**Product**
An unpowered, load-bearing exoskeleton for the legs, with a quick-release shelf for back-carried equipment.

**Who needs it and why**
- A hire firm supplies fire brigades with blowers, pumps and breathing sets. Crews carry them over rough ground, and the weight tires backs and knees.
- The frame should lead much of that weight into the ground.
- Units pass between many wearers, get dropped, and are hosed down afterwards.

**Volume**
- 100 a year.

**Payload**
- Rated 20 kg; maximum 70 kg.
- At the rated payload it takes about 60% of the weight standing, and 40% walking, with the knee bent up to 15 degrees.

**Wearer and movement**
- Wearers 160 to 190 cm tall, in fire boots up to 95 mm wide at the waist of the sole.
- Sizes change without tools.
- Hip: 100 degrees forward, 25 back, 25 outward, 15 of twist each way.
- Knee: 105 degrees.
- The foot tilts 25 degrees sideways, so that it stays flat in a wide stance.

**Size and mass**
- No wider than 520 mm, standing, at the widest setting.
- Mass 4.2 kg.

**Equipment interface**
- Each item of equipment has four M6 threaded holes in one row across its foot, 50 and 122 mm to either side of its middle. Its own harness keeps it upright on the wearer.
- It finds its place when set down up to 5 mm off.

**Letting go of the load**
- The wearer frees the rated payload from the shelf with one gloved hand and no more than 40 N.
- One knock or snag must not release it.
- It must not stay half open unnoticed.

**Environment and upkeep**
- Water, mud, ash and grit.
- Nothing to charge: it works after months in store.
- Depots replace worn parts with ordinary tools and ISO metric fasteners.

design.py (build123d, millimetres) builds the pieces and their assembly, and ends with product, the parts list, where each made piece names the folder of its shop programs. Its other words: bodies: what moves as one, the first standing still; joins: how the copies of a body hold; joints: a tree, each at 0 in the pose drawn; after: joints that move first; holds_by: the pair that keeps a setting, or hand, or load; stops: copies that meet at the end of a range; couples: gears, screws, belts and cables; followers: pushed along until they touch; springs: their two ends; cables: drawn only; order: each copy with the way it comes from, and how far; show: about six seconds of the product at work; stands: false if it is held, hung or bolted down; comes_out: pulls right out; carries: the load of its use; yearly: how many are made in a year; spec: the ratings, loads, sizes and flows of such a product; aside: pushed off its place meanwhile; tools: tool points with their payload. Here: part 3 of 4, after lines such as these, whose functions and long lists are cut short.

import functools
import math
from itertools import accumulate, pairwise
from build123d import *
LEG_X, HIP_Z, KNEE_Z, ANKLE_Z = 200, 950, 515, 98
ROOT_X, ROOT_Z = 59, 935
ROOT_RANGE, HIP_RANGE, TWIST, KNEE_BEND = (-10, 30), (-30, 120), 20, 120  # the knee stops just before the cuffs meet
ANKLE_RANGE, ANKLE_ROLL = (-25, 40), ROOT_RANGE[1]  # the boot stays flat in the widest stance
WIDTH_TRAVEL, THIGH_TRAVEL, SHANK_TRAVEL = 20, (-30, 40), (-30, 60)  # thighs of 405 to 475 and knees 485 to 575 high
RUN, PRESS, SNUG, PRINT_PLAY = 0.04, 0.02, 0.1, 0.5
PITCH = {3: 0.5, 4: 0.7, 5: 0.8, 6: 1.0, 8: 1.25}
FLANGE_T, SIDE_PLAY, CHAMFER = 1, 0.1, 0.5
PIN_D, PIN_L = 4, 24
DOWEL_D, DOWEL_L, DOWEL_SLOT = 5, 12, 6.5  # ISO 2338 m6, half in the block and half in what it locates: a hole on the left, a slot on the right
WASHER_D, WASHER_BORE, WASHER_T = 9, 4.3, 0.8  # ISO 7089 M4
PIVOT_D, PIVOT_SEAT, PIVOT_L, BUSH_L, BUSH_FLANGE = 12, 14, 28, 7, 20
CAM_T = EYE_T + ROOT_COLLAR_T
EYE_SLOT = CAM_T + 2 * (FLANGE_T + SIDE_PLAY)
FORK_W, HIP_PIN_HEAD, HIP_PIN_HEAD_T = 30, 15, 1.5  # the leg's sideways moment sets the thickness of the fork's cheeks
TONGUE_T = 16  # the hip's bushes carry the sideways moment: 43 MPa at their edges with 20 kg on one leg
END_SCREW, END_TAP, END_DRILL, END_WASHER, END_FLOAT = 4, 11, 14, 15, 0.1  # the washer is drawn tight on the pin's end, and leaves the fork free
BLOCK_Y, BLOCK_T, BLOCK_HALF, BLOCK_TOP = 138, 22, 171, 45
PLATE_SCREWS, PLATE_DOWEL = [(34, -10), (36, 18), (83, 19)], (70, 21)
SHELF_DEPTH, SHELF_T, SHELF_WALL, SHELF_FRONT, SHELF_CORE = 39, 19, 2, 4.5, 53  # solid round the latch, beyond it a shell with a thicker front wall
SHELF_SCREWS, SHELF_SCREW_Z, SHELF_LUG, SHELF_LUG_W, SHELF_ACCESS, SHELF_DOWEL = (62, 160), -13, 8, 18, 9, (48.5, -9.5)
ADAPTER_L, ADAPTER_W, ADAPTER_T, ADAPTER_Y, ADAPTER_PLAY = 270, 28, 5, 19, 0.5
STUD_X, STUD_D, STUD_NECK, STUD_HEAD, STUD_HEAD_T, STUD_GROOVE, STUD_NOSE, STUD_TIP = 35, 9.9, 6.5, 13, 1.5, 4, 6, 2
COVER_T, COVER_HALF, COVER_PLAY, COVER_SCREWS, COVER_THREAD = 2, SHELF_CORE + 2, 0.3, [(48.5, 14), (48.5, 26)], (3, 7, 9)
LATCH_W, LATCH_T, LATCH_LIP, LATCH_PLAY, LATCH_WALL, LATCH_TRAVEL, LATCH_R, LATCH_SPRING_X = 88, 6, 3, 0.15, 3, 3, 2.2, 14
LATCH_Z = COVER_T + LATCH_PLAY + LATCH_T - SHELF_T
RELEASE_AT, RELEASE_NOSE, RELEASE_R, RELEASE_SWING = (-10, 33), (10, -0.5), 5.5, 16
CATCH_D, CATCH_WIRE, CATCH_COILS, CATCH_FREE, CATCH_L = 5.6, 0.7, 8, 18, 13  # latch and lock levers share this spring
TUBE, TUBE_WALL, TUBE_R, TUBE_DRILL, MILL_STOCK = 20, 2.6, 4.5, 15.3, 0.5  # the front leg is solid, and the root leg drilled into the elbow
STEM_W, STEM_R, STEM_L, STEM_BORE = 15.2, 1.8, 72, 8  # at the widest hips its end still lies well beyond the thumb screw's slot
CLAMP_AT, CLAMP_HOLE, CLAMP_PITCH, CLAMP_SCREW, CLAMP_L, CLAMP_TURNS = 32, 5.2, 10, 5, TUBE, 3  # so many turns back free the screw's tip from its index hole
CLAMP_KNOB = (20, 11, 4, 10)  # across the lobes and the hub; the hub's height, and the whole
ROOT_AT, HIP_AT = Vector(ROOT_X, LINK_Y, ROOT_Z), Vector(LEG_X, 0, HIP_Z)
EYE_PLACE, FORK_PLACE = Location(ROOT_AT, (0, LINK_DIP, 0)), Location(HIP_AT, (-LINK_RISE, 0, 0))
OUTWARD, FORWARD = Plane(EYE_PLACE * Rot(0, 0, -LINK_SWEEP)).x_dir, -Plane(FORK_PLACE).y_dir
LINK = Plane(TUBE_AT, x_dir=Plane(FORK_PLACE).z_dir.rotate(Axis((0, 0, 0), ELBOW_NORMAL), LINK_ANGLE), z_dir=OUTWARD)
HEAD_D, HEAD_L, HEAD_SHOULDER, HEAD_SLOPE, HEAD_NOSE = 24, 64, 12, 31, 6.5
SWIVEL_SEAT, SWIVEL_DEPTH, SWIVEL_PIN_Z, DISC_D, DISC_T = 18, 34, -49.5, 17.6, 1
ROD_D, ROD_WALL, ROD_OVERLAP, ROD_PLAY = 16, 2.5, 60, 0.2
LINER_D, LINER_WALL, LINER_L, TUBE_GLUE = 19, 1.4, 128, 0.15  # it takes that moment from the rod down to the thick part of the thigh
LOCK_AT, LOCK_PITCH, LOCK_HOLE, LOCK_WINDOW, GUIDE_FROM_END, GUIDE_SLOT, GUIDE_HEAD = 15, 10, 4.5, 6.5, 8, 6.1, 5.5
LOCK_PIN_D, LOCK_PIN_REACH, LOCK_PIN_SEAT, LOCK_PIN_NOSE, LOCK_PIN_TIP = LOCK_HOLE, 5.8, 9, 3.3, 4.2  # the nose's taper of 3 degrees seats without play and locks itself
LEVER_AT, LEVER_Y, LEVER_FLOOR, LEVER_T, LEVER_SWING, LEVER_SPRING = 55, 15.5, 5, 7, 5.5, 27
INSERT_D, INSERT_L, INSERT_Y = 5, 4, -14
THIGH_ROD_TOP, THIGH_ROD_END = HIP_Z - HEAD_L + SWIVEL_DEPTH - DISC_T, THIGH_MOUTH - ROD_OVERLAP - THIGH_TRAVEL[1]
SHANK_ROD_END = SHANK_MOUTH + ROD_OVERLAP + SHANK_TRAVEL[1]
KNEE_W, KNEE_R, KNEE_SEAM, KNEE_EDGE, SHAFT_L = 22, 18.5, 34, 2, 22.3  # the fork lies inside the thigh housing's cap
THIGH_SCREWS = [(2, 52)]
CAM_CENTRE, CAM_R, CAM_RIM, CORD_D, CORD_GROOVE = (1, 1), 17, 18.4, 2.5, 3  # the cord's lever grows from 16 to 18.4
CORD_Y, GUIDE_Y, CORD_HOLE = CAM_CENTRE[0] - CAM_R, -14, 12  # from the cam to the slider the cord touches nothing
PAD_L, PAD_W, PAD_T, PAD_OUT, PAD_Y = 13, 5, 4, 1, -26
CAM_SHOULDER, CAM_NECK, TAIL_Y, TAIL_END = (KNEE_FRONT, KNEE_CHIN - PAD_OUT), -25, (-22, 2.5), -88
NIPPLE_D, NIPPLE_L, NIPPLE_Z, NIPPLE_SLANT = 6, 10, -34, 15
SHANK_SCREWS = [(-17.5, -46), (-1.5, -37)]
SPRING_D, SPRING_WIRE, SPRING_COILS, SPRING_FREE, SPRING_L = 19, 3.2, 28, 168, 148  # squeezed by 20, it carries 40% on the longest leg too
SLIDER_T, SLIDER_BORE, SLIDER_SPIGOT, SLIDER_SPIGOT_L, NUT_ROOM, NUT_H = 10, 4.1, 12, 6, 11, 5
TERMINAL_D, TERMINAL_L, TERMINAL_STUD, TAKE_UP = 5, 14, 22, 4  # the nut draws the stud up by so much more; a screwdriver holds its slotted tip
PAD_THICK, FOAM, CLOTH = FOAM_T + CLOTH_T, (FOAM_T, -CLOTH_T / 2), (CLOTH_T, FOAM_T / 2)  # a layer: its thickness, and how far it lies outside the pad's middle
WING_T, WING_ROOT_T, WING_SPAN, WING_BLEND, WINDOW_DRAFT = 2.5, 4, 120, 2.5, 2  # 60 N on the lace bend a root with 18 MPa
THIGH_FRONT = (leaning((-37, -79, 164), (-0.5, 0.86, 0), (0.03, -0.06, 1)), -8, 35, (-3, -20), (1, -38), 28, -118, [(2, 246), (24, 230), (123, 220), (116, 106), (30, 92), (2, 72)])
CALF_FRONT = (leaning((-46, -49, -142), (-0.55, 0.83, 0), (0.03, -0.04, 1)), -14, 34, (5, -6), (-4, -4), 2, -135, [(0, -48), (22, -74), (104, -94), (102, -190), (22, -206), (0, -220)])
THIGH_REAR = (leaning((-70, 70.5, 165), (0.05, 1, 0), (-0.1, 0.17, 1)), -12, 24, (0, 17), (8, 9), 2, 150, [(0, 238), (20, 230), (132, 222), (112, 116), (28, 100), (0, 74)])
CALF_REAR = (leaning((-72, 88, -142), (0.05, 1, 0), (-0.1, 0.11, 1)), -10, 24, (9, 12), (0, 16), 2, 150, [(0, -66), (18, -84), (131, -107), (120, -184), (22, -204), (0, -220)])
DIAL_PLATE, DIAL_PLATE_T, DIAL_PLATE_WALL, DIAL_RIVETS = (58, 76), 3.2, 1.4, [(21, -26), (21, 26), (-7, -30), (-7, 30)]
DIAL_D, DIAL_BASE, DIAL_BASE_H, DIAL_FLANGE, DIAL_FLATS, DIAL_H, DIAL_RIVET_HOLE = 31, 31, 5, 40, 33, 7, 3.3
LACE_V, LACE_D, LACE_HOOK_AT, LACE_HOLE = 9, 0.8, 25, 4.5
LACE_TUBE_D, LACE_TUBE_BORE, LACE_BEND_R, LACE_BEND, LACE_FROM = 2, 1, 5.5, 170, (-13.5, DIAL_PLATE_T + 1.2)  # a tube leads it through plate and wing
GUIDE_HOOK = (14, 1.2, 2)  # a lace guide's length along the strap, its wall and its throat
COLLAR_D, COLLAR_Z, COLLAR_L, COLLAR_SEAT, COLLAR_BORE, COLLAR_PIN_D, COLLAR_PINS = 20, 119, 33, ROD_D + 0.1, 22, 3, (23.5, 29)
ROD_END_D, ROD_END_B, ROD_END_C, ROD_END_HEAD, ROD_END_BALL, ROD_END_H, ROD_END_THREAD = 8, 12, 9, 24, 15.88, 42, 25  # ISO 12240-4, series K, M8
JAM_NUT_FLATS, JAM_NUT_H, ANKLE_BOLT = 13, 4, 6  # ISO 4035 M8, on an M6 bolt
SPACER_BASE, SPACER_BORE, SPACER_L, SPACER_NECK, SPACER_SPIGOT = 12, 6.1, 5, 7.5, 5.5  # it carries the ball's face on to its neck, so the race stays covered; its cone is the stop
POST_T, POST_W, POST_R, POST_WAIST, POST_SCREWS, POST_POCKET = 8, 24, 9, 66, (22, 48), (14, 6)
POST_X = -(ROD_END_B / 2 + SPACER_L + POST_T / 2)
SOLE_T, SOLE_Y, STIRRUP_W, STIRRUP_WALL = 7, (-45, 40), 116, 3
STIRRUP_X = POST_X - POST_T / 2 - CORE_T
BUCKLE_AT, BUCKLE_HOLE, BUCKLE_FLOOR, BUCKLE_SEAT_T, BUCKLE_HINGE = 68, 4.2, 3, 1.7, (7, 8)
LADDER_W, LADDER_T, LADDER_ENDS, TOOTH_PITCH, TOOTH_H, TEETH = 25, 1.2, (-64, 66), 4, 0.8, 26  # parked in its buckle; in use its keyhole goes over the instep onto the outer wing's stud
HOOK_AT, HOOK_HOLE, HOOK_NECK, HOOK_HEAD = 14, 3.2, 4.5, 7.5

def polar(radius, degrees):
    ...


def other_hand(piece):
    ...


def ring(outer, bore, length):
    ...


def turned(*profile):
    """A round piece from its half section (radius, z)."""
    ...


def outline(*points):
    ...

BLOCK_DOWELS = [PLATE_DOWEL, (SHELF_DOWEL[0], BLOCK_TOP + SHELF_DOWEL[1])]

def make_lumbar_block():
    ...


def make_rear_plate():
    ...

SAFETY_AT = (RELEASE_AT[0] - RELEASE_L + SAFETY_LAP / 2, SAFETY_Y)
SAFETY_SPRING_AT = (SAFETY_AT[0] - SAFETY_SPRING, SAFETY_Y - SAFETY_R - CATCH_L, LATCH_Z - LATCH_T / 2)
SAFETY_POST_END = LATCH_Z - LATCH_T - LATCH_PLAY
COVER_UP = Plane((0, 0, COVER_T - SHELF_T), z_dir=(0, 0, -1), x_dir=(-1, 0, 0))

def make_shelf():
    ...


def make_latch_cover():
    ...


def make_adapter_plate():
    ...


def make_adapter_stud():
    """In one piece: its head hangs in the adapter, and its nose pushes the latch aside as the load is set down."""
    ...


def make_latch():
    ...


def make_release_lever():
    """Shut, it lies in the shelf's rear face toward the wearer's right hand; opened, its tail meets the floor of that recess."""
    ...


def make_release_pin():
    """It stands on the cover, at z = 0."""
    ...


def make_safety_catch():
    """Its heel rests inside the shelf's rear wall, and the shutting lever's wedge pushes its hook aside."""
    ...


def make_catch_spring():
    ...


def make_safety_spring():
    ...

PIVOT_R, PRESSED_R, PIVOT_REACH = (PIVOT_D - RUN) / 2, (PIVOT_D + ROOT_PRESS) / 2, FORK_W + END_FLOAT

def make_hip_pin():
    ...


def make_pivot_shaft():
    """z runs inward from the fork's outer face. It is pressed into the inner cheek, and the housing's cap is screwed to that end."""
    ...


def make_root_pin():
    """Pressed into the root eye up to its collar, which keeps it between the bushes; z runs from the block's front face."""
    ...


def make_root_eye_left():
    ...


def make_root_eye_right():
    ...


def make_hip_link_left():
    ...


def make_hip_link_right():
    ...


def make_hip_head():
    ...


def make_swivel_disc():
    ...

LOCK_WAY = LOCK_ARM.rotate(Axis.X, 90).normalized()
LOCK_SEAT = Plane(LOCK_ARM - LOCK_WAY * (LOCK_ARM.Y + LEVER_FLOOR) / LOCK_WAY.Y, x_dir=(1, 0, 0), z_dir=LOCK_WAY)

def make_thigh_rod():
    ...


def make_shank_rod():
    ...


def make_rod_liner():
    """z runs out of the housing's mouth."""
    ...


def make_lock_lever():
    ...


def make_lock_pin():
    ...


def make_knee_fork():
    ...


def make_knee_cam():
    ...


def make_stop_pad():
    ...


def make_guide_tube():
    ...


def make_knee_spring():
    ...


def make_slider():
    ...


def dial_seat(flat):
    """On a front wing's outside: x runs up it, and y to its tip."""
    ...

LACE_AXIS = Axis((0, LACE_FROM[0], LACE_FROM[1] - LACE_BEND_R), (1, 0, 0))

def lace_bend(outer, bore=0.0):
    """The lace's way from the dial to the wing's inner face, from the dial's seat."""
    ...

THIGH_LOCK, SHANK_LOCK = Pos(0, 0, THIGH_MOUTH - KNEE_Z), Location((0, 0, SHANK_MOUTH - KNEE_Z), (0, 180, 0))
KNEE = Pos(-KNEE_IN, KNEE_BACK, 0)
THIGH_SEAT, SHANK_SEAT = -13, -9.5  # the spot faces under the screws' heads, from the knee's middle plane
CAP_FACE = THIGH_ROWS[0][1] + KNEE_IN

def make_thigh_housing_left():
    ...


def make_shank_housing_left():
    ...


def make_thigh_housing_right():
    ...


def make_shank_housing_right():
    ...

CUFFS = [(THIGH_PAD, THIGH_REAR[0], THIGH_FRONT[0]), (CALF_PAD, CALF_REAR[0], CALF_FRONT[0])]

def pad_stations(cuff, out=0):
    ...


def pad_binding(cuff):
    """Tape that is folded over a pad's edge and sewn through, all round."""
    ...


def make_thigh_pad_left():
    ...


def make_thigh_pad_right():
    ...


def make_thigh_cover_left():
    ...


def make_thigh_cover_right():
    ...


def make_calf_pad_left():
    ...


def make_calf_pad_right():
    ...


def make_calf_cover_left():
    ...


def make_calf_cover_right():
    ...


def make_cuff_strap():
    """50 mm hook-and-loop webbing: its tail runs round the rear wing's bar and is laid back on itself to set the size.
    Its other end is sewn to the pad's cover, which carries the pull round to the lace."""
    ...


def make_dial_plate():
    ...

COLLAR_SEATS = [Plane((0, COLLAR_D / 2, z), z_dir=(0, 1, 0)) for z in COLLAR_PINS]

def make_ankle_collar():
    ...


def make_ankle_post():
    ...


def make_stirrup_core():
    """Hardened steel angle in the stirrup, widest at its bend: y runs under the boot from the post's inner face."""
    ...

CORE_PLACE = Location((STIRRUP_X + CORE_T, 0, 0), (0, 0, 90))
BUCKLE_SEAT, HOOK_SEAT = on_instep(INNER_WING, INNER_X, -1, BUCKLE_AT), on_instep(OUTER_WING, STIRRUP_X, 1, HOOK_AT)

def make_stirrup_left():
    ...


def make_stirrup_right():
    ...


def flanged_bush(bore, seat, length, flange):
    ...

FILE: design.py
def socket_screw(head, size, length, key, top):
    with BuildPart() as screw:
        add(turned((0, top), *head, (size / 2, 0.12 * size - length), (0.38 * size, -length), (0, -length)))
        with BuildSketch(Plane.XY.offset(top)):
            RegularPolygon(key / 2, 6, major_radius=False)
        extrude(amount=-0.35 * size, mode=Mode.SUBTRACT)
    return screw.part


def make_button_screw(size, length):
    head, height, key = {4: (7.6, 2.2, 2.5), 5: (9.5, 2.75, 3), 6: (10.5, 3.3, 4)}[size]
    with BuildPart() as screw:
        with BuildSketch(Plane.XZ):
            with BuildLine():
                Polyline((head / 2, 0.15 * height), (head / 2, 0), (size / 2, 0), (size / 2, 0.12 * size - length), (0.38 * size, -length), (0, -length), (0, height), (0.6 * key, height))
                RadiusArc((0.6 * key, height), (head / 2, 0.15 * height), 0.6 * head)
            make_face()
        revolve(axis=Axis.Z)
        with BuildSketch(Plane.XY.offset(height)):
            RegularPolygon(key / 2, 6, major_radius=False)
        extrude(amount=-0.6 * height, mode=Mode.SUBTRACT)
    return screw.part


def make_cap_screw(size, length):
    r, key = {3: (2.75, 2.5), 5: (4.25, 4)}[size]
    return socket_screw([(r - 0.1 * size, size), (r, 0.9 * size), (r, 0), (size / 2, 0)], size, length, key, size)


def make_countersunk_screw(size, length):
    return socket_screw([(1.12 * size, 0), (size / 2, -0.62 * size)], size, length, 2, 0)


def make_insert():
    return turned((2, 0), (INSERT_D / 2, 0), (INSERT_D / 2, -INSERT_L), (2, -INSERT_L))


def make_set_screw():
    return socket_screw([(1.6, 0), (2, -0.4)], 4, 6, 2, 0)


def make_thumb_screw():
    """A star knob on a stud; its hub clamps the link."""
    d, hub, hub_h, height = CLAMP_KNOB
    with BuildPart() as screw:
        with BuildSketch(Plane.XY.offset(hub_h)) as star:
            Circle(d / 2)
            with PolarLocations(0.56 * d, 6):
                Circle(0.18 * d, mode=Mode.SUBTRACT)
            fillet(star.vertices(), 0.06 * d)
        extrude(amount=height - hub_h)
        fillet(screw.faces().sort_by(Axis.Z)[-1].edges(), 0.04 * d)
        r = CLAMP_SCREW / 2
        add(turned((0, hub_h), (hub / 2, hub_h), (hub / 2, 0), (r, 0), (r, CHAMFER - CLAMP_L), (r - CHAMFER, -CLAMP_L), (0, -CLAMP_L)))
    return screw.part


def make_nut(size, flats, height):
    with BuildPart() as nut:
        with BuildSketch():
            RegularPolygon(flats / 2, 6, major_radius=False)
        extrude(amount=height)
        add(turned((size / 2, 0), (flats / 2, 0), (0.6 * flats, 0.06 * flats), (0.6 * flats, height - 0.06 * flats), (flats / 2, height), (size / 2, height)), mode=Mode.INTERSECT)
    return nut.part


def make_dowel(diameter, length):
    r, c = diameter / 2, diameter / 10
    return turned((0, 0), (r - c, 0), (r, c), (r, length - c), (r - c, length), (0, length))


def make_spring_pin(diameter, length):
    r, wall = diameter / 2, diameter / 5
    with BuildPart() as pin:
        add(turned((r - wall, 0), (r - 0.4 * wall, 0), (r, -wall), (r, wall - length), (r - 0.4 * wall, -length), (r - wall, -length)))
        Box(0.6 * wall, diameter, 2 * length, align=(Align.CENTER, Align.MAX, Align.CENTER), mode=Mode.SUBTRACT)
    return pin.part


def make_grooved_pin(length):
    """The burrs along its three grooves bite into the hole that it is driven through last."""
    with BuildPart() as pin:
        add(make_dowel(PIN_D, length))
        with BuildSketch(), PolarLocations(PIN_D / 2, 3):
            Rectangle(0.4, 0.4, rotation=45)
        extrude(amount=length / 2, mode=Mode.SUBTRACT)
    return pin.part


def make_rivet(size, grip):
    """Semi-tubular, with its end rolled over."""
    r, head, height, roll = size / 2, {3: 5.5, 4: 7}[size] / 2, 0.3 * size, 0.2 * size
    with BuildPart() as rivet:
        with BuildSketch(Plane.XZ):
            with BuildLine():
                Polyline((head, height / 4), (head, 0), (r, 0), (r, -grip), (1.5 * r, -grip))
                ThreePointArc((1.5 * r, -grip), (1.1 * r, -grip - roll), (0.7 * r, -grip))
                Polyline((0.7 * r, -grip), (0, roll - grip), (0, height))
                TangentArc((0, height), (head, height / 4), tangent=(1, 0))
            make_face()
        revolve(axis=Axis.Z)
    return rivet.part


def make_rod_end_body():
    with BuildPart() as body:
        Cylinder(ROD_END_HEAD / 2, ROD_END_C, rotation=(90, 0, 0))
        fillet(body.edges().filter_by(GeomType.CIRCLE), 0.15 * ROD_END_C)
        r, neck, pitch = ROD_END_D / 2, -(ROD_END_BALL + ROD_END_HEAD) / 4, PITCH[ROD_END_D]
        add(turned((0, neck), (1.16 * r, neck), (1.12 * r, -ROD_END_HEAD / 2 - pitch), (r, ROD_END_THREAD - ROD_END_H), (r, pitch - ROD_END_H), (r - 0.7 * pitch, -ROD_END_H), (0, -ROD_END_H)))
        with Locations((0, ROD_END_C / 2, 0), (0, -ROD_END_C / 2, 0)):  # the race lies a little below the eye's faces
            Cylinder(0.35 * ROD_END_BALL + 0.15 * ROD_END_HEAD, ROD_END_C / 10, rotation=(90, 0, 0), mode=Mode.SUBTRACT)
        Sphere(ROD_END_BALL / 2 + 0.03, mode=Mode.SUBTRACT)
    return body.part


def make_rod_end_ball():
    with BuildPart() as ball:
        Sphere(ROD_END_BALL / 2)
        Box(ROD_END_BALL, ROD_END_B, ROD_END_BALL, mode=Mode.INTERSECT)
        Cylinder(ROD_END_D / 2, ROD_END_B, rotation=(90, 0, 0), mode=Mode.SUBTRACT)
    return ball.part


def make_ankle_spacer():
    """z runs outward from the ball's face."""
    ball, bore, neck, roll = ROD_END_BALL / 2, SPACER_BORE / 2, SPACER_NECK / 2, math.radians(ANKLE_ROLL)
    face, spigot = (math.sqrt(ball ** 2 - (ROD_END_B / 2) ** 2), 0), (ROD_END_D - RUN) / 2
    waist = (neck, math.sqrt(ball ** 2 - neck ** 2) - ROD_END_B / 2)
    cone = (ROD_END_C / math.cos(roll) + SPACER_BASE * math.tan(roll) - ROD_END_B) / 2
    with BuildPart() as spacer:
        with BuildSketch(Plane.XZ):
            with BuildLine():
                Polyline(waist, (SPACER_BASE / 2, cone), (SPACER_BASE / 2, SPACER_L), (bore, SPACER_L), (bore, -SPACER_SPIGOT), (spigot - 0.3, -SPACER_SPIGOT), (spigot, 0.3 - SPACER_SPIGOT), (spigot, 0), face)
                RadiusArc(face, waist, -ball)
            make_face()
        revolve(axis=Axis.Z)
    return spacer.part


def make_cord_terminal():
    with BuildPart() as terminal:
        add(turned((0, -TERMINAL_L), (TERMINAL_D / 2 - 0.7, -TERMINAL_L), (TERMINAL_D / 2, 2 - TERMINAL_L), (TERMINAL_D / 2, 0), (2, 0), (2, TERMINAL_STUD - 0.5), (1.5, TERMINAL_STUD), (0, TERMINAL_STUD)))
        with Locations((0, 0, TERMINAL_STUD)):
            Box(TERMINAL_D, 0.6, 2.4, mode=Mode.SUBTRACT)
    return terminal.part


def make_dial_base():
    with BuildPart() as base:
        with BuildSketch():
            Circle(DIAL_FLANGE / 2)
            Rectangle(DIAL_FLANGE + 2, DIAL_FLATS, mode=Mode.INTERSECT)
        extrude(amount=1)
        add(turned((0, 0), (DIAL_BASE / 2, 0), (DIAL_BASE / 2, DIAL_BASE_H), (5, DIAL_BASE_H), (5, DIAL_BASE_H + 3), (6, DIAL_BASE_H + 3), (6, DIAL_BASE_H + 5), (0, DIAL_BASE_H + 5)))
    return base.part


def make_dial_knob():
    r = DIAL_D / 2
    with BuildPart() as knob:
        add(turned((5.05, 0.05), (r, 0.05), (r, DIAL_H - 1.5), (r - 1.5, DIAL_H), (r - 4, DIAL_H), (r - 4.5, DIAL_H - 0.6), (0, DIAL_H - 0.6), (0, 5.05), (6.05, 5.05), (6.05, 2.95), (5.05, 2.95)))
        with PolarLocations(r + 0.5, 20):
            Cylinder(1.1, 3 * DIAL_H, mode=Mode.SUBTRACT)
    return knob.part


def make_lace_guide():
    """An open hook: the lace lifts off it to open the cuff. y runs the way that the lace pulls."""
    length, wall, throat = GUIDE_HOOK
    with BuildPart() as guide:
        with BuildSketch():
            RectangleRounded(2 * LACE_V + 6, length, 2)
        extrude(amount=wall)
        with BuildSketch(Plane.XY.offset(wall)), Locations((0, length / 4)):
            SlotOverall(2 * LACE_V - 2 * LACE_D, length / 2 - 1)
        extrude(amount=throat)
        with BuildSketch(Plane.XY.offset(wall + throat)), Locations((0, 1)):
            RectangleRounded(2 * LACE_V + 4, length - 3, 4)
        extrude(amount=wall)
    return guide.part


def make_buckle_frame():
    with BuildPart() as frame:
        Box(LADDER_W + 8, 24, 11, align=(Align.CENTER, Align.CENTER, Align.MIN))
        fillet(frame.edges().filter_by(Axis.X).group_by(Axis.Z)[-1], 4)
        with Locations((0, 0, BUCKLE_FLOOR)):
            Box(LADDER_W + 1, 24, 11, align=(Align.CENTER, Align.CENTER, Align.MIN), mode=Mode.SUBTRACT)
            CounterBoreHole(BUCKLE_HOLE / 2, 3.7, BUCKLE_FLOOR - BUCKLE_SEAT_T)
        with Locations((0, *BUCKLE_HINGE)):
            Cylinder(1.5, LADDER_W + 4, rotation=(0, 90, 0))
    return frame.part


def make_buckle_lever():
    (y, z), teeth = BUCKLE_HINGE, BUCKLE_FLOOR + LADDER_T
    with BuildPart() as lever:
        with BuildSketch(Plane.YZ):
            with Locations(BUCKLE_HINGE):
                Circle(2.8)
            add(outline((y, z + 2.8), (y - 20, z + 2.8), (y - 20, z + 1), (0, z), (0, teeth), (1, teeth), (y, z)))  # the pawl stands behind a tooth
            with Locations(BUCKLE_HINGE):
                Circle(1.5, mode=Mode.SUBTRACT)
        extrude(amount=LADDER_W / 2 + 0.3, both=True)
    return lever.part


def make_ladder_strap():
    tail, tip = LADDER_ENDS
    with BuildPart() as strap:
        with BuildSketch():
            with Locations((0, (tail + tip) / 2)):
                RectangleRounded(LADDER_W, tip - tail, 4)
            with Locations((0, tip - 16)):  # keyhole
                Circle(HOOK_HEAD / 2 + 0.3, mode=Mode.SUBTRACT)
            with Locations((0, tip - 12)):
                SlotCenterToCenter(8, HOOK_NECK, rotation=90, mode=Mode.SUBTRACT)
        extrude(amount=LADDER_T)
        with BuildSketch(Plane.YZ), Locations(*((tail + (k + 2) * TOOTH_PITCH, LADDER_T) for k in range(TEETH))):
            add(outline((0, 0), (0, TOOTH_H), (1.5 - TOOTH_PITCH, 0)))
        extrude(amount=LADDER_W / 2 - 2, both=True)
    return strap.part


def make_strap_stud():
    neck, head = HOOK_NECK / 2, HOOK_HEAD / 2
    return turned((0, 4.5), (1.5, 4.5), (1.5, 0), (4.5, 0), (4.5, 1), (neck, 1.5), (neck, 3.5), (head, 4), (head, 5.5), (head - 1.5, 7), (0, 7))


def make_back_screw():
    with BuildPart() as screw:
        add(turned((0, 1.5), (3.5, 1.5), (4.5, 0.6), (4.5, 0), (1.5, 0), (1.5, -6.1), (1.1, -6.5), (0, -6.5)))
        with Locations((0, 0, 1.5)):
            Box(10, 0.8, 1.4, mode=Mode.SUBTRACT)
    return screw.part


# Places on the left side; the right side mirrors them

def at(origin, way, x_dir=None):
    return Plane(origin, x_dir=x_dir, z_dir=way).location


def across(place):
    plane = Plane(place)
    o, x, z = plane.origin, plane.x_dir, plane.z_dir
    return at((-o.X, o.Y, o.Z), (-z.X, z.Y, z.Z), (x.X, -x.Y, -x.Z))


def both(piece, *places):
    """Copies of a piece, the left side's first."""
    return [place * piece for place in (*places, *map(across, places))]


def hook_seat(cuff):
    """On a pad, level with the dial and under the front wing's tip; y points to the strut."""
    front = CUFFS[cuff][2]
    target = front.from_local_coords((LACE_HOOK_AT, 0, 3 * WING_T))
    place = min((place for _, place, *_ in pad_stations(cuff)), key=lambda place: (place.position - target).length)
    return place * Pos(0, Plane(place).to_local_coords(target).Y, PAD_THICK / 2 - SNUG) * Rot(0, 0, -90)


UP, DOWN, OUT, IN, BACK, FRONT = (0, 0, 1), (0, 0, -1), (1, 0, 0), (-1, 0, 0), (0, 1, 0), (0, -1, 0)
BLOCK = Pos(0, BLOCK_Y, ROOT_Z)
SHELF = BLOCK * Pos(0, BLOCK_T, BLOCK_TOP)
LEG, HIP, ANKLE, FOOT = (Pos(LEG_X, 0, z) for z in (KNEE_Z, HIP_Z, ANKLE_Z, 0))
KNEE_AT = LEG * KNEE
ROOT = Pos(ROOT_X, BLOCK_Y, ROOT_Z)
EYE = Pos(ROOT_AT)
BUSHES = [ROOT * at((0, BLOCK_T - EYE_SLOT, 0), BACK), ROOT * at((0, BLOCK_T, 0), FRONT),
          *(place * at(Vector(way) * width / 2, way) for place, width in ((HIP, TONGUE_T), (KNEE_AT, CAM_T)) for way in (OUT, IN))]
PIN_ENDS = [HIP * at((FORK_W / 2 - PIVOT_REACH, 0, 0), IN), KNEE_AT * at((CAP_FACE, 0, 0), IN)]
CLAMP = LINK.location * at((0, -TUBE / 2, CLAMP_AT), FRONT)
MOUTHS = [LEG * THIGH_LOCK, LEG * SHANK_LOCK]
LEVERS = [mouth * Pos(0, LEVER_Y, -LEVER_AT) for mouth in MOUTHS]
RODS = [Pos(LEG_X, 0, THIGH_ROD_END), Location((LEG_X, 0, SHANK_ROD_END), (0, 180, 0))]
SPRING_SEAT = KNEE_AT * Pos(0, GUIDE_Y, KNEE_SEAM)
SLIDER = SPRING_SEAT * Pos(0, 0, SPRING_L)
TERMINAL = SLIDER * Pos(0, 0, -SLIDER_SPIGOT_L - TAKE_UP)
NIPPLE = KNEE_AT * Pos(0, CORD_Y, NIPPLE_Z)
DIALS = [LEG * dial_seat(flat).location for flat, *_ in (THIGH_FRONT, CALF_FRONT)]
STRAPS = [LEG * at(flat.origin, flat.z_dir, -flat.y_dir) for flat, *_ in (THIGH_REAR, CALF_REAR)]
LACE_GUIDES = [LEG * hook_seat(cuff) for cuff in (0, 1)]
RELEASE, SAFETY = (SHELF * Pos(*place, LATCH_Z) for place in (RELEASE_AT, SAFETY_AT))
SAFETY_SEAT = SHELF * at(SAFETY_SPRING_AT, BACK)
LATCH_SPRING = SHELF * at((LATCH_SPRING_X, LATCH_WALL, LATCH_Z - LATCH_T / 2), BACK)
BUCKLE = FOOT * BUCKLE_SEAT.location * Rot(0, 0, 90)

if __name__ == "__main__":
    assembly = Compound(children=[
        BLOCK * make_lumbar_block(),  # Lumbar block-1
        BLOCK * at((0, PIVOT_L, 0), FRONT, OUT) * make_rear_plate(),  # Rear plate-1
        *both(make_button_screw(5, 12), *(BLOCK * at((x, PIVOT_L, z), BACK) for x, z in PLATE_SCREWS)),  # Plate screw
        *both(make_dowel(DOWEL_D, DOWEL_L), *(BLOCK * at((x, BLOCK_T - DOWEL_L / 2, z), BACK) for x, z in BLOCK_DOWELS)),  # Dowel
        SHELF * make_shelf(),  # Shelf-1
        *both(make_cap_screw(5, 16), *(SHELF * at((x, SHELF_LUG, SHELF_SCREW_Z), BACK) for x in SHELF_SCREWS)),  # Shelf screw
        SHELF * Pos(0, 0, LATCH_Z) * make_latch(),  # Latch-1
        RELEASE * make_release_lever(),  # Release lever-1
        SHELF * Pos(*RELEASE_AT, COVER_T - SHELF_T) * make_release_pin(),  # Release pin-1
        SAFETY * make_safety_catch(),  # Safety catch-1
        SHELF * at((*SAFETY_AT, SAFETY_POST_END), DOWN) * ring(WASHER_D, WASHER_BORE, WASHER_T),  # Catch washer-1
        SHELF * at((*SAFETY_AT, SAFETY_POST_END - WASHER_T), DOWN) * make_button_screw(4, 10),  # Catch screw-1
        SHELF * Pos(COVER_UP.origin) * make_latch_cover(),  # Latch cover-1
        *both(make_countersunk_screw(3, 8), *(SHELF * at((x, y, -SHELF_T), DOWN) for x, y in COVER_SCREWS)),  # Cover screw
        SHELF * Pos(0, ADAPTER_Y, -ADAPTER_T) * make_adapter_plate(),  # Adapter plate-1
        *both(make_adapter_stud(), SHELF * Pos(STUD_X, ADAPTER_Y, 0)),  # Adapter stud
        *both(make_catch_spring(), LATCH_SPRING, *(lever * at((0, -LEVER_FLOOR, -LEVER_SPRING), BACK) for lever in LEVERS)),  # Catch spring
        SAFETY_SEAT * make_safety_spring(),  # Safety spring-1
        *both(make_root_pin(), ROOT * at((0, 0, 0), BACK)),  # Root pin
        *both(make_pivot_shaft(), KNEE_AT * at((KNEE_W / 2, 0, 0), IN)),  # Pivot shaft
        *both(flanged_bush(PIVOT_D, PIVOT_SEAT, BUSH_L, BUSH_FLANGE), *BUSHES),  # Pivot bush
        *both(ring(END_WASHER, WASHER_BORE, 1), *PIN_ENDS),  # End washer
        *both(make_button_screw(END_SCREW, 10), *(end * Pos(0, 0, 1) for end in PIN_ENDS)),  # End screw
        EYE_PLACE * make_root_eye_left(),  # Root eye left-1
        across(EYE_PLACE) * make_root_eye_right(),  # Root eye right-1
        *both(make_thumb_screw(), CLAMP),  # Thumb screw
        FORK_PLACE * make_hip_link_left(),  # Hip link left-1
        across(FORK_PLACE) * make_hip_link_right(),  # Hip link right-1
        *both(make_hip_pin(), HIP * at((FORK_W / 2, 0, 0), OUT)),  # Hip pin
        *both(make_hip_head(), HIP),  # Hip head
        *both(make_swivel_disc(), Pos(LEG_X, 0, THIGH_ROD_TOP)),  # Swivel disc
        *both(ring(SWIVEL_SEAT, ROD_D, 15), HIP * at((0, 0, SWIVEL_DEPTH - HEAD_L - DISC_T), DOWN)),  # Upper swivel bush
        *both(flanged_bush(ROD_D, SWIVEL_SEAT, 12, 24), HIP * at((0, 0, -HEAD_L), DOWN)),  # Lower swivel bush
        *both(make_grooved_pin(PIN_L), HIP * at((0, -PIN_L / 2, SWIVEL_PIN_Z), BACK), *(lever * at((PIN_L / 2, 0, 0), IN) for lever in (LEVERS[0], LEVERS[1] * Rot(0, 180, 0)))),  # Grooved pin
        *both(make_thigh_rod(), RODS[0]),  # Thigh rod
        *both(make_shank_rod(), RODS[1]),  # Shank rod
        *both(make_cap_screw(3, 6), *(at((LEG_X - ROD_D / 2, 0, (place * Pos(0, 0, GUIDE_FROM_END)).position.Z), IN) for place in RODS)),  # Guide screw
        *[place * make_rod_liner() for place in (MOUTHS[0], across(MOUTHS[0]) * Rot(0, 0, 180))],  # Rod liner
        *both(make_lock_lever(), *LEVERS),  # Lock lever
        *both(make_lock_pin(), *(lever * LOCK_SEAT.location for lever in LEVERS)),  # Lock pin
        *both(make_insert(), *(mouth * at((0, INSERT_Y, -LOCK_AT), FRONT) for mouth in MOUTHS)),  # Insert
        *both(make_set_screw(), *(mouth * at((0, INSERT_Y, -LOCK_AT), FRONT) for mouth in MOUTHS)),  # Damping screw
        LEG * make_thigh_housing_left(),  # Thigh housing left-1
        across(LEG) * make_thigh_housing_right(),  # Thigh housing right-1
        LEG * make_shank_housing_left(),  # Shank housing left-1
        across(LEG) * make_shank_housing_right(),  # Shank housing right-1
        *both(make_knee_fork(), KNEE_AT),  # Knee fork
        *both(make_knee_cam(), KNEE_AT),  # Knee cam
        *both(make_stop_pad(), KNEE_AT * Pos(0, PAD_Y, CAM_SHOULDER[1])),  # Stop pad
        *both(make_button_screw(4, 16), *(KNEE_AT * at((THIGH_SEAT, y, z), IN) for y, z in THIGH_SCREWS)),  # Thigh screw
        *both(make_button_screw(4, 12), *(KNEE_AT * at((SHANK_SEAT, y, z), IN) for y, z in SHANK_SCREWS)),  # Shank screw
        *both(make_guide_tube(), SPRING_SEAT),  # Guide tube
        *both(make_knee_spring(), SPRING_SEAT),  # Knee spring
        *both(make_slider(), SLIDER),  # Slider
        *both(make_cord_terminal(), TERMINAL),  # Cord terminal
        *both(make_nut(4, 7, NUT_H), SLIDER * Pos(0, 0, SLIDER_T - NUT_H)),  # Cord nut
        *both(make_dowel(NIPPLE_D, NIPPLE_L), NIPPLE * at((-NIPPLE_L / 2, 0, 0), OUT)),  # Cord nipple
        LEG * make_thigh_pad_left(),  # Thigh pad left-1
        across(LEG) * make_thigh_pad_right(),  # Thigh pad right-1
        LEG * make_calf_pad_left(),  # Calf pad left-1
        across(LEG) * make_calf_pad_right(),  # Calf pad right-1
        LEG * make_thigh_cover_left(),  # Thigh cover left-1
        across(LEG) * make_thigh_cover_right(),  # Thigh cover right-1
        LEG * make_calf_cover_left(),  # Calf cover left-1
        across(LEG) * make_calf_cover_right(),  # Calf cover right-1
        LEG * pad_binding(0),  # Thigh binding left-1
        across(LEG) * other_hand(pad_binding(0)),  # Thigh binding right-1
        LEG * pad_binding(1),  # Calf binding left-1
        across(LEG) * other_hand(pad_binding(1)),  # Calf binding right-1
        *both(make_cuff_strap(), *STRAPS),  # Cuff strap
        *both(make_lace_guide(), *LACE_GUIDES),  # Lace guide
        *both(make_dial_plate(), *DIALS),  # Dial plate
        *both(lace_bend(LACE_TUBE_D, LACE_TUBE_BORE), *(dial * Pos(v, 0, 0) for dial in DIALS for v in (-LACE_V, LACE_V))),  # Lace tube
        *both(make_dial_base(), *DIALS),  # Dial base
        *both(make_dial_knob(), *(dial * Pos(0, 0, DIAL_BASE_H) for dial in DIALS)),  # Dial knob
        *both(make_rivet(3, DIAL_PLATE_T + WING_T), *(dial * Pos(v, u, DIAL_PLATE_T) for dial in DIALS for u, v in DIAL_RIVETS)),  # Dial rivet
        *both(make_ankle_collar(), FOOT * Pos(0, 0, COLLAR_Z)),  # Ankle collar
        *both(make_spring_pin(COLLAR_PIN_D, COLLAR_D), *(FOOT * Pos(0, 0, COLLAR_Z) * seat.location for seat in COLLAR_SEATS)),  # Collar pin
        *both(make_nut(ROD_END_D, JAM_NUT_FLATS, JAM_NUT_H), FOOT * Pos(0, 0, COLLAR_Z - JAM_NUT_H)),  # Jam nut
        *both(make_rod_end_body(), ANKLE * at((0, 0, 0), DOWN, BACK)),  # Rod end
        *both(make_rod_end_ball(), ANKLE * at((0, 0, 0), DOWN, BACK)),  # Rod end ball
        *both(make_ankle_spacer(), *(ANKLE * at(Vector(way) * ROD_END_B / 2, way) for way in (OUT, IN))),  # Ankle spacer
        *both(make_button_screw(ANKLE_BOLT, 30), ANKLE * at((ROD_END_B / 2 + SPACER_L, 0, 0), OUT)),  # Ankle bolt
        *both(make_ankle_post(), ANKLE * Pos(POST_X, 0, 0)),  # Ankle post
        *both(make_button_screw(4, 10), *(FOOT * at((STIRRUP_X, 0, z), IN) for z in POST_SCREWS)),  # Post screw
        *both(make_stirrup_core(), FOOT * CORE_PLACE),  # Stirrup core
        FOOT * make_stirrup_left(),  # Stirrup left-1
        across(FOOT) * make_stirrup_right(),  # Stirrup right-1
        *both(make_buckle_frame(), BUCKLE),  # Buckle frame
        *both(make_buckle_lever(), BUCKLE),  # Buckle lever
        *both(make_ladder_strap(), BUCKLE * Pos(0, 0, BUCKLE_FLOOR)),  # Ladder strap
        *both(make_rivet(4, BUCKLE_SEAT_T + STIRRUP_WALL + WASHER_T), BUCKLE * Pos(0, 0, BUCKLE_SEAT_T)),  # Buckle rivet
        *both(ring(WASHER_D, WASHER_BORE, WASHER_T), BUCKLE * at((0, 0, -STIRRUP_WALL), DOWN)),  # Buckle washer
        *both(make_strap_stud(), FOOT * HOOK_SEAT.location),  # Strap stud
        *both(make_back_screw(), FOOT * HOOK_SEAT.location * at((0, 0, -STIRRUP_WALL), DOWN)),  # Back screw
    ])


def made(name, material, finish, **more):
    return {name: {"folder": name.lower().replace(" ", "_"), "material": material, "finish": finish, **more}}


def handed(name, material, finish, **more):
    return made(f"{name} left", material, finish, **more) | made(f"{name} right", material, finish, **more)


def thread(size, start, end, male=False):
    return {"male": male, "d": size, "pitch": PITCH[size], "from": start, "to": end}


def xyz(point):
    return [round(v, 3) for v in point]


GREY, DARK, NYLON, CUFF, PAD = "#7b7d80 anodised aluminium", "#4b4d50 anodised aluminium", "#7b7d80 plastic", "#54565a plastic", "#3c3d40 plastic"
AL, AL_STRONG, STAINLESS, HARD_STAINLESS, ACETAL = "aluminium 6061-T6", "aluminium 7075-T6", "stainless steel 303", "stainless steel 420", "acetal (POM)"
COMPOSITE = {"material": "steel, lined with bronze and PTFE", "finish": "tin-plated steel"}
ROD_END = {"bought": "rod end M8, male, right-hand, bore 8, 10 kN"}
DIAL = {"bought": "ratchet lace dial 31 mm, pull to release", "material": ACETAL, "finish": "#55575a plastic"}
STRAP_BUCKLE = {"bought": "ratchet buckle for riveting, with ladder strap 25 x 130", "material": "PA6", "finish": "#4b4d50 plastic"}
SPRING_PIN, RIVET = {"material": "spring steel", "finish": "oiled spring steel"}, {"material": "zinc steel", "finish": "zinc steel", "set": True}
# Walking shakes every screw: each goes in with medium threadlocker, and the thumb screws have a nylon patch
PIECES = {
    **made("Lumbar block", AL, GREY), **made("Rear plate", AL, GREY), **made("Shelf", AL_STRONG, GREY), **made("Latch", AL_STRONG, DARK),
    **made("Release lever", AL_STRONG, DARK), **made("Release pin", STAINLESS, "stainless steel"), **made("Safety catch", AL_STRONG, DARK), **made("Latch cover", "aluminium 5052-H32", GREY),
    **made("Adapter plate", AL_STRONG, DARK), **made("Adapter stud", HARD_STAINLESS, "stainless steel"), **made("Catch spring", "stainless steel 304", "stainless steel"),
    **made("Pivot shaft", STAINLESS, "stainless steel"), **made("Hip pin", STAINLESS, "stainless steel"), **made("Root pin", STAINLESS, "stainless steel"),
    **handed("Root eye", AL_STRONG, DARK), **handed("Hip link", AL_STRONG, DARK), **made("Hip head", AL_STRONG, GREY),
    **made("Swivel disc", "phosphor bronze", "bronze"), **made("Thigh rod", AL_STRONG, GREY), **made("Shank rod", AL_STRONG, GREY), **made("Rod liner", AL_STRONG, DARK),
    **made("Lock lever", AL_STRONG, GREY), **made("Lock pin", HARD_STAINLESS, "stainless steel"),
    **handed("Thigh housing", "PA6-GF30", NYLON), **handed("Shank housing", "PA6-GF30", NYLON),
    **made("Knee fork", AL_STRONG, GREY), **made("Knee cam", AL_STRONG, GREY), **made("Stop pad", "rubber NBR", "black rubber"),
    **made("Guide tube", AL, DARK), **made("Knee spring", "spring steel", "zinc steel"), **made("Slider", ACETAL, "white plastic"),
    **handed("Thigh pad", "foam", PAD), **handed("Calf pad", "foam", PAD), **handed("Thigh cover", "fabric", PAD), **handed("Calf cover", "fabric", PAD),
    **made("Cuff strap", "fabric", "#2e2f31 plastic"),
    **made("Dial plate", "PA12", CUFF), **made("Ankle collar", AL_STRONG, GREY),
    **made("Ankle post", AL_STRONG, GREY), **made("Stirrup core", HARD_STAINLESS, "stainless steel"), **handed("Stirrup", "TPU", "#66686b plastic"),
    **made("Safety spring", "stainless steel 304", "stainless steel"),
    "Plate screw": {"bought": "ISO7380 M5x12"}, "Shelf screw": {"bought": "ISO4762 M5x16"}, "Cover screw": {"bought": "ISO10642 M3x8"}, "Dowel": {"bought": "ISO2338 5x12"},
    "End screw": {"bought": "ISO7380 M4x10"}, "Catch screw": {"bought": "ISO7380 M4x10"}, "Post screw": {"bought": "ISO7380 M4x10"}, "Guide screw": {"bought": "ISO4762 M3x6"},
    "Thigh screw": {"bought": "ISO7380 M4x16"}, "Shank screw": {"bought": "ISO7380 M4x12"},
    "Ankle bolt": {"bought": "ISO7380 M6x30"}, "Jam nut": {"bought": "ISO4035 M8"}, "Cord nut": {"bought": "ISO10511 M4"},

    "Insert": {"bought": "INSERT M4x4"}, "Buckle washer": {"bought": "ISO7089 M4"}, "Catch washer": {"bought": "ISO7089 M4"},
    "Dial rivet": {"bought": "semi-tubular rivet 3 x 8, oval head, steel, grips 5.9", **RIVET, "grams": 0.48},
    "Buckle rivet": {"bought": "semi-tubular rivet 4 x 8, oval head, steel, grips 5.6", **RIVET, "grams": 0.86},
    "End washer": {"bought": "body washer M4, 15 x 1", "material": "mild steel", "finish": "blackened steel", "grams": 1.3},
    "Pivot bush": {"bought": "flanged composite bush 12 x 14 x 7, flange 20", **COMPOSITE, "grams": 3.35},
    "Lower swivel bush": {"bought": "flanged composite bush 16 x 18 x 12, flange 24", **COMPOSITE, "grams": 6.29},
    "Upper swivel bush": {"bought": "wrapped composite bush 16 x 18 x 15", **COMPOSITE, "grams": 6.01},
    "Collar pin": {"bought": "slotted spring pin ISO 8752 3 x 20, heavy duty, 6.32 kN", **SPRING_PIN, "grams": 0.66},
    **{f"{cuff} binding {hand}": {"bought": "woven binding tape 20 wide, cut to 1200", "material": "fabric", "finish": PAD, "grams": 7} for cuff in ("Thigh", "Calf") for hand in ("left", "right")},
    "Grooved pin": {"bought": "grooved pin 4 x 24, half-length taper grooves, ISO 8745", "material": STAINLESS, "finish": "stainless steel", "grams": 2.3},
    "Thumb screw": {"bought": "star knob 20, M5x20 stud", "material": "PA6", "finish": "black plastic", "grams": 6.5, "threads": [thread(5, [0, 0, 0], [0, 0, -CLAMP_L], True)]},
    "Damping screw": {"bought": "set screw M4 x 6 with nylon tip", "material": "stainless steel 304", "finish": "blackened steel", "grams": 0.4, "threads": [thread(4, [0, 0, 0], [0, 0, -6], True)]},
    "Cord terminal": {"bought": "potted stud terminal M4 for 2.5 mm aramid cord", "material": "stainless steel 316", "finish": "stainless steel", "grams": 4, "threads": [thread(4, [0, 0, 0], [0, 0, TERMINAL_STUD], True)]},
    "Cord nipple": {"bought": "potted barrel nipple 6 x 10 for 2.5 mm aramid cord", "material": "brass", "finish": "brass", "grams": 2},
    "Lace guide": {"bought": "open sew-on lace guide 24 x 14 for lace dials", "material": "PA6", "finish": "#3c3d40 plastic", "grams": 0.9},
    "Lace tube": {"bought": "nylon lace guide tube 2 x 1, cut to 16", "material": "PA6", "finish": "black plastic", "grams": 0.05},
    "Dial base": {**DIAL, "grams": 5}, "Dial knob": {**DIAL, "grams": 5},
    "Buckle frame": {**STRAP_BUCKLE, "grams": 4}, "Buckle lever": {**STRAP_BUCKLE, "grams": 2}, "Ladder strap": {**STRAP_BUCKLE, "grams": 5},
    "Strap stud": {"bought": "collar stud M3, head 7.5", "material": "brass", "finish": "blackened steel", "grams": 1.8, "threads": [thread(3, [0, 0, 0], [0, 0, 4.5])]},
    "Back screw": {"bought": "back screw M3 x 6.5 for collar studs, head 9", "material": "brass", "finish": "blackened steel", "grams": 1, "threads": [thread(3, [0, 0, 0], [0, 0, -6.5], True)]},
    "Rod end": {**ROD_END, "material": "zinc steel", "finish": "blackened steel", "grams": 21.7, "threads": [thread(ROD_END_D, [0, 0, -ROD_END_H], [0, 0, ROD_END_THREAD - ROD_END_H], True)]},
    "Rod end ball": {**ROD_END, "material": "bearing steel", "finish": "chrome", "grams": 10.3},
    "Ankle spacer": {"bought": "high-misalignment spacer, M8 rod end to M6 bolt, 30 degrees", "material": HARD_STAINLESS, "finish": "stainless steel", "grams": 3.4},
}


def point(place, *offset):
    return xyz((place * Pos(*offset)).position)


def cord_travel(degrees):
    """The cord that the cam winds on: the integral of its lever arm."""
    a = math.radians(degrees)
    return CAM_R * a - CAM_CENTRE[0] * math.sin(a) + CAM_CENTRE[1] * (1 - math.cos(a))


def leg(side):
    """Bodies, joints and order of assembly of one leg: side is 0 for the left, 1 for the right."""
    hand, sign = ("left", "right")[side], 1 - 2 * side

    def copies(name, each=1):
        return [f"{name}-{side * each + k + 1}" for k in range(each)]

    def one(name):
        return copies(name)[0]

    def own(name):
        return f"{name} {hand}-1"

    def flip(v):
        x, y, z = v
        return xyz((sign * x, y, z))

    def spot(place, *offset):
        return flip(point(place, *offset))

    def my(name):
        return f"{hand} {name}"

    def joint(name, kind, on, moves, place, axis, span, **more):
        on = on if on == "pelvis" else my(on)
        return {"name": my(name), "type": kind, "on": on, "moves": my(moves), "at": spot(place), "axis": xyz(axis), **({"range": span} if span else {}), **more}

    def put(names, way=None, travel=30, **more):
        return {"put": names if isinstance(names, list) else [names], **({"from": flip(way), "travel": travel} if way else {}), **more}

    def group(name, *steps):
        return {"group": my(name), "steps": list(steps)}

    bushes, spacers = copies("Pivot bush", 6), copies("Ankle spacer", 2)
    root_bushes, hip_bushes, knee_bushes = bushes[:2], bushes[2:4], bushes[4:]
    (twist_pin, *lever_pins), collar_pins = copies("Grooved pin", 3), copies("Collar pin", 2)
    buckle = [one("Buckle frame"), one("Buckle lever"), one("Ladder strap")]
    (hip_washer, knee_washer), (hip_screw, knee_screw), springs = copies("End washer", 2), copies("End screw", 2), copies("Catch spring", 3)
    levers, lock_pins, guides, dampers, inserts = (copies(name, 2) for name in ("Lock lever", "Lock pin", "Guide screw", "Damping screw", "Insert"))
    straps, eyes, plates, bases, knobs = (copies(name, 2) for name in ("Cuff strap", "Lace guide", "Dial plate", "Dial base", "Dial knob"))
    rivets, tubes = ([copies(name, 2 * each)[:each], copies(name, 2 * each)[each:]] for name, each in (("Dial rivet", 4), ("Lace tube", 2)))
    housings, rods = [own("Thigh housing"), own("Shank housing")], [one("Thigh rod"), one("Shank rod")]
    pads, covers, bindings = ([own(f"{cuff} {part}") for cuff in ("Thigh", "Calf")] for part in ("pad", "cover", "binding"))
    limbs = list(enumerate(("thigh", "shank")))
    cuffs = [[housings[k], inserts[k], pads[k], covers[k], bindings[k], straps[k], eyes[k], plates[k], bases[k], *tubes[k], *rivets[k], dampers[k], lever_pins[k], springs[1 + k]] for k, _ in limbs]
    dial_ways = [Plane(dial).z_dir for dial in DIALS]
    bodies = {
        my("root eye"): [own("Root eye"), one("Root pin")],
        my("thumb screw"): [one("Thumb screw")],
        my("hip link"): [own("Hip link"), one("Hip pin"), hip_washer, hip_screw],
        my("hip head"): [one("Hip head"), *hip_bushes, one("Swivel disc"), one("Upper swivel bush"), one("Lower swivel bush"), twist_pin],
        my("thigh rod"): [rods[0], guides[0]],
        my("thigh"): [*cuffs[0], one("Knee fork"), one("Stop pad"), one("Rod liner"), one("Pivot shaft"), knee_washer, knee_screw, one("Thigh screw"), one("Guide tube"), one("Knee spring")],
        my("slider"): [one("Slider"), one("Cord terminal"), one("Cord nut")],
        my("shank"): [*cuffs[1], one("Knee cam"), *knee_bushes, one("Cord nipple"), *copies("Shank screw", 2)],
        my("shank rod"): [rods[1], guides[1], one("Ankle collar"), *collar_pins, one("Jam nut"), one("Rod end")],
        my("foot"): [own("Stirrup"), one("Stirrup core"), one("Ankle post"), *copies("Post screw", 2), one("Rod end ball"), *spacers, one("Ankle bolt"),
                     *buckle, one("Buckle rivet"), one("Buckle washer"), one("Strap stud"), one("Back screw")],
        **{my(f"{limb} lever"): [levers[k], lock_pins[k]] for k, limb in limbs},
        **{my(f"{limb} dial"): [knobs[k]] for k, limb in limbs},
    }
    other = ("right", "left")[side]
    roll, unscrewed = [-ANKLE_ROLL, ANKLE_ROLL], 360 * (CLAMP_L / PITCH[CLAMP_SCREW] + 1)
    joints = [
        joint("hip root", "hinge", "pelvis", "root eye", EYE, (0, -sign, 0), ROOT_RANGE, holds_by="load", after={f"{other} hip root": ROOT_RANGE[1] / 2}),
        joint("thumb screw", "screw", "root eye", "thumb screw", CLAMP, flip(-LINK.y_dir), (0, unscrewed), pitch=PITCH[5], comes_out=True),
        joint("hip width", "slide", "root eye", "hip link", LINK.location, flip(OUTWARD), (0, WIDTH_TRAVEL), holds_by=[one("Thumb screw"), own("Hip link")], after={my("thumb screw"): 360 * CLAMP_TURNS}),
        joint("hip", "hinge", "hip link", "hip head", HIP, IN, HIP_RANGE, holds_by="load"),
        joint("twist", "hinge", "hip head", "thigh rod", HIP * Pos(0, 0, SWIVEL_PIN_Z), UP, (-TWIST, TWIST), holds_by="load"),
        joint("thigh length", "slide", "thigh rod", "thigh", MOUTHS[0], DOWN, THIGH_TRAVEL, holds_by=[dampers[0], rods[0]], after={my("thigh lever"): LEVER_SWING}),
        joint("knee", "hinge", "thigh", "shank", KNEE_AT, OUT, (0, KNEE_BEND), holds_by="load"),
        joint("slider", "slide", "thigh", "slider", SLIDER, DOWN, (0, round(cord_travel(KNEE_BEND), 1))),
        joint("shank length", "slide", "shank", "shank rod", MOUTHS[1], DOWN, SHANK_TRAVEL, holds_by=[dampers[1], rods[1]], after={my("shank lever"): LEVER_SWING}),
        joint("ankle", "ball", "shank rod", "foot", ANKLE, OUT, {"tilt": roll, "lean": roll, "turn": ANKLE_RANGE}, holds_by="load"),
        *(joint(f"{limb} lever", "hinge", limb, f"{limb} lever", LEVERS[k], (IN, OUT)[k], (0, LEVER_SWING)) for k, limb in limbs),
        *(joint(f"{limb} dial", "hinge", limb, f"{limb} dial", DIALS[k] * Pos(0, 0, DIAL_BASE_H), flip(dial_ways[k]), None, holds_by=[knobs[k], bases[k]]) for k, limb in limbs),
    ]
    stops = [
        *((my("hip root"), end, own("Root eye"), "Lumbar block-1") for end in ROOT_RANGE),
        *((my("hip width"), end, own("Hip link"), one("Thumb screw")) for end in (0, WIDTH_TRAVEL)),
        *((my("hip"), end, one("Hip head"), own("Hip link")) for end in HIP_RANGE),
        *((my("twist"), end, rods[0], twist_pin) for end in (-TWIST, TWIST)),
        *((my("ankle.tilt"), end, one("Rod end"), spacers[0]) for end in roll),
        (my("knee"), 0, one("Knee cam"), one("Stop pad")), (my("knee"), KNEE_BEND, one("Knee cam"), one("Knee fork")),
        *((my(f"{limb} length"), end, guides[k], (one("Rod liner"), housings[1])[k]) for k, limb in limbs for end in (THIGH_TRAVEL, SHANK_TRAVEL)[k]),
        *((my(f"{limb} lever"), end, levers[k], housings[k]) for k, limb in limbs for end in (0, LEVER_SWING)),
    ]
    joins = [
        [one("Root pin"), own("Root eye"), "press"], *([bush, seat, "press"] for bush, seat in zip(root_bushes, ("Lumbar block-1", "Rear plate-1"))),
        *([bush, one("Knee cam"), "press"] for bush in knee_bushes),
        *([part, one("Hip head"), "press"] for part in (*hip_bushes, one("Upper swivel bush"), one("Lower swivel bush"), twist_pin)),
        [one("Pivot shaft"), one("Knee fork"), "press"],
        *([pin, part, "press"] for pin in collar_pins for part in (one("Ankle collar"), rods[1])),
        [one("Rod liner"), housings[0], "glue"], [one("Guide tube"), one("Knee fork"), "glue"],  # with epoxy, each while it is still empty
        [one("Stop pad"), one("Knee fork"), "glue"], [own("Stirrup"), one("Stirrup core"), "overmould"],
        *(join for k, _ in limbs for join in (
            [lever_pins[k], housings[k], "press"], [lock_pins[k], levers[k], "press"],
            [inserts[k], housings[k], "press"],  # melted in with a hot tip
            [pads[k], covers[k], "glue"], *([part, covers[k], "sew"] for part in (bindings[k], straps[k], eyes[k])),
            [straps[k], housings[k], "tie"],  # its tail is wound round the rear wing's bar and laid back on itself
            *([tube, plates[k], "glue"] for tube in tubes[k]))),
        *([rivet, housings[k], "stake"] for k, _ in limbs for rivet in rivets[k]), [one("Buckle rivet"), one("Buckle washer"), "stake"],
    ]
    coils = [
        {"copy": one("Knee spring"), "from": [my("thigh"), spot(SPRING_SEAT)], "to": [my("slider"), spot(SLIDER)]},
        *({"copy": springs[1 + k], "from": [my(limb), spot(LEVERS[k], 0, -LEVER_FLOOR, -LEVER_SPRING)],
           "to": [my(f"{limb} lever"), spot(LEVERS[k], 0, CATCH_L - LEVER_FLOOR, -LEVER_SPRING)]} for k, limb in limbs),
        {"copy": springs[0], "from": ["pelvis", spot(LATCH_SPRING)], "to": ["latch", spot(LATCH_SPRING, 0, 0, CATCH_L)]},
    ]

    def lace(k, v):
        """One side of a dial's lace: through its tube in plate and wing, and under the wing to the hook on the pad."""
        hook = Plane(LACE_GUIDES[k])
        bend = [DIALS[k] * Pos(LACE_AXIS.position) * Rot(LACE_BEND * share, 0, 0) * Pos(v, 0, LACE_BEND_R) for share in (0, 0.25, 0.5, 0.75, 1)]
        side = math.copysign(LACE_V, v * hook.x_dir.Z)
        way = [*((place, -Plane(place).y_dir) for place in (bend[0] * Pos(0, 3, 0), *bend)), (hook.location * Pos(side, GUIDE_HOOK[0] / 4, GUIDE_HOOK[1] + GUIDE_HOOK[2] / 2), -hook.y_dir)]
        return {"d": LACE_D, "finish": "black plastic", "through": [[my(limbs[k][1]), spot(place), flip(heading)] for place, heading in way]}

    cables = [
        {"d": CORD_D, "finish": "#c9a640 plastic", "through": [
            [my("shank"), spot(NIPPLE, 0, 0, NIPPLE_D / 2), UP], [my("shank"), spot(KNEE_AT, 0, CORD_Y, CAM_SHOULDER[1]), UP],
            [my("thigh"), spot(KNEE_AT, 0, -CAM_R, CAM_CENTRE[1]), UP], [my("thigh"), spot(KNEE_AT, 0, CORD_Y, KNEE_SEAM), UP],
            [my("slider"), spot(TERMINAL, 0, 0, -TERMINAL_L), UP]]},
        *(lace(k, v) for k, _ in limbs for v in (-LACE_V, LACE_V)),
    ]
    # The mean ratio: the cam takes in 0.28 mm a degree at the straight knee and 0.32 at the bent one
    couple = {"follows": my("slider"), "drive": my("knee"), "ratio": round(cord_travel(KNEE_BEND) / KNEE_BEND, 4), "cable": True}
    order = [
        group("root eye", put(own("Root eye")), put(one("Root pin"), BACK)),
        group("cam", put(one("Knee cam")), put(knee_bushes[0], OUT), put(knee_bushes[1], IN)),
        *(group(f"{limb} lever", put(levers[k]), put(lock_pins[k], (0, LOCK_WAY.Y, (1, -1)[k] * LOCK_WAY.Z))) for k, limb in limbs),
        group("hip head", put(one("Hip head")), put(hip_bushes[0], OUT), put(hip_bushes[1], IN),
              put(one("Swivel disc"), DOWN, 45), put(one("Upper swivel bush"), DOWN, 45), put(one("Lower swivel bush"), DOWN)),
        group("rod end", put([one("Rod end"), one("Rod end ball")]), put(one("Jam nut"), UP), put(one("Ankle collar"), UP)),
        group("stirrup", put(one("Stirrup core")), put(own("Stirrup"), in_place="poured"),  # injected round the core in its mould
              put(one("Ankle post"), UP, 90), put(copies("Post screw", 2), IN, 20),
              put(buckle, IN), put(one("Buckle washer"), OUT, 10), put(one("Buckle rivet"), IN, 15), put(one("Strap stud"), OUT, 10), put(one("Back screw"), IN, 15)),
        *(group(f"{limb} dial", put(plates[k]), put([bases[k], knobs[k]], -dial_ways[k])) for k, limb in limbs),
        *(group(f"{limb} pad", put(pads[k]), put(covers[k], in_place="wound"), put(bindings[k], in_place="wound"), put(eyes[k], Plane(LACE_GUIDES[k]).z_dir, 8)) for k, limb in limbs),  # the cloth is wrapped round the foam, and the tape led round their edge as it is sewn
        *(group(f"{limb} housing", put(housings[k]), *([] if k else [put(one("Rod liner"), UP, LINER_L + 5)]), put(inserts[k], FRONT, 10),
                put(f"@{my(f'{limb} dial')}", dial_ways[k]), put(rivets[k], dial_ways[k], 15), put(tubes[k], in_place="threaded")) for k, limb in limbs),
        group("knee fork", put(one("Knee fork")), put(one("Stop pad"), DOWN), put(one("Guide tube"), UP, 60)),
        # The cord's stud goes up through fork, spring and slider while the slot is still empty; a jig then squeezes the spring, and the nipple is hooked into the cam
        group("leg", put(f"@{my('knee fork')}"), put(one("Knee spring"), UP, 170), put(one("Slider"), UP),
              put(one("Cord terminal"), DOWN, 230), put(one("Cord nut"), UP), put(f"@{my('cam')}", DOWN, 60), put(one("Pivot shaft"), IN, 35),
              put(one("Cord nipple"), (0, *tuple(polar(1, 180 + NIPPLE_SLANT))[:2]), 15),
              put(f"@{my('thigh housing')}", UP, 230), put(one("Thigh screw"), IN), put(knee_washer, IN), put(knee_screw, IN),
              put(f"@{my('shank housing')}", DOWN, 75), put(copies("Shank screw", 2), IN),
              *(step for k, limb in limbs for step in (
                  put(rods[k], (UP, DOWN)[k], 130), put(guides[k], IN), put(dampers[k], FRONT, 10), put(springs[1 + k], BACK),
                  put(f"@{my(f'{limb} lever')}", path=[xyz(Plane(LEVERS[k] * LOCK_SEAT.location).z_dir * -LOCK_PIN_NOSE), (0, 30, 0)]), put(lever_pins[k], OUT))),
              put(f"@{my('hip head')}", UP, 45), put(twist_pin, FRONT), put(f"@{my('rod end')}", DOWN), put(collar_pins, BACK),
              put(spacers[1], IN), put(f"@{my('stirrup')}", IN), put(spacers[0], OUT), put(one("Ankle bolt"), OUT),
              *(step for k, limb in limbs for step in (put(f"@{my(f'{limb} pad')}", (-1, -0.2, 0), 200), put(straps[k], in_place="threaded")))),
    ]
    fitting = [put(own("Hip link"), OUTWARD, STEM_L + 18), put(one("Thumb screw"), -LINK.y_dir), put(f"@{my('leg')}", (0, -1, -1), 60),
               put(one("Hip pin"), OUT), put(hip_washer, IN), put(hip_screw, IN)]
    return {"bodies": bodies, "joints": joints, "stops": stops, "joins": joins, "springs": coils, "cables": cables, "couples": [couple],
            "groups": order, "fitting": fitting, "block bushes": root_bushes[:1], "plate bushes": root_bushes[1:]}


LEGS = [leg(0), leg(1)]


def of_legs(key):
    return [item for side in LEGS for item in side[key]]


def numbered(name, count):
    return [f"{name}-{k + 1}" for k in range(count)]


def stride(hand, hip, knee, ankle, root=0, twist=0):
    return {f"{hand} hip": hip, f"{hand} knee": knee, f"{hand} ankle.turn": ankle, f"{hand} hip root": root, f"{hand} twist": twist}


RATED_KG, MOST_N = 20, 690
STUD_PULL, LATCH_FRICTION = BLOCK_Y / (BLOCK_T + ADAPTER_Y), 0.2  # the studs pinch the latch against its roof, so it rubs on two faces
product = {
    "name": "Passive load-bearing leg exoskeleton with quick-release shelf",
    "yearly": 100,
    "pieces": PIECES,
    "bodies": {"pelvis": ["Lumbar block-1"], "latch": ["Latch-1"], "release lever": ["Release lever-1"], "safety catch": ["Safety catch-1"],
               "adapter": ["Adapter plate-1", *numbered("Adapter stud", 2)], **LEGS[0]["bodies"], **LEGS[1]["bodies"]},
    "joins": [*([dowel, "Lumbar block-1", "press"] for dowel in numbered("Dowel", 4)),
              *([stud, "Adapter plate-1", "glue"] for stud in numbered("Adapter stud", 2)), *of_legs("joins")],
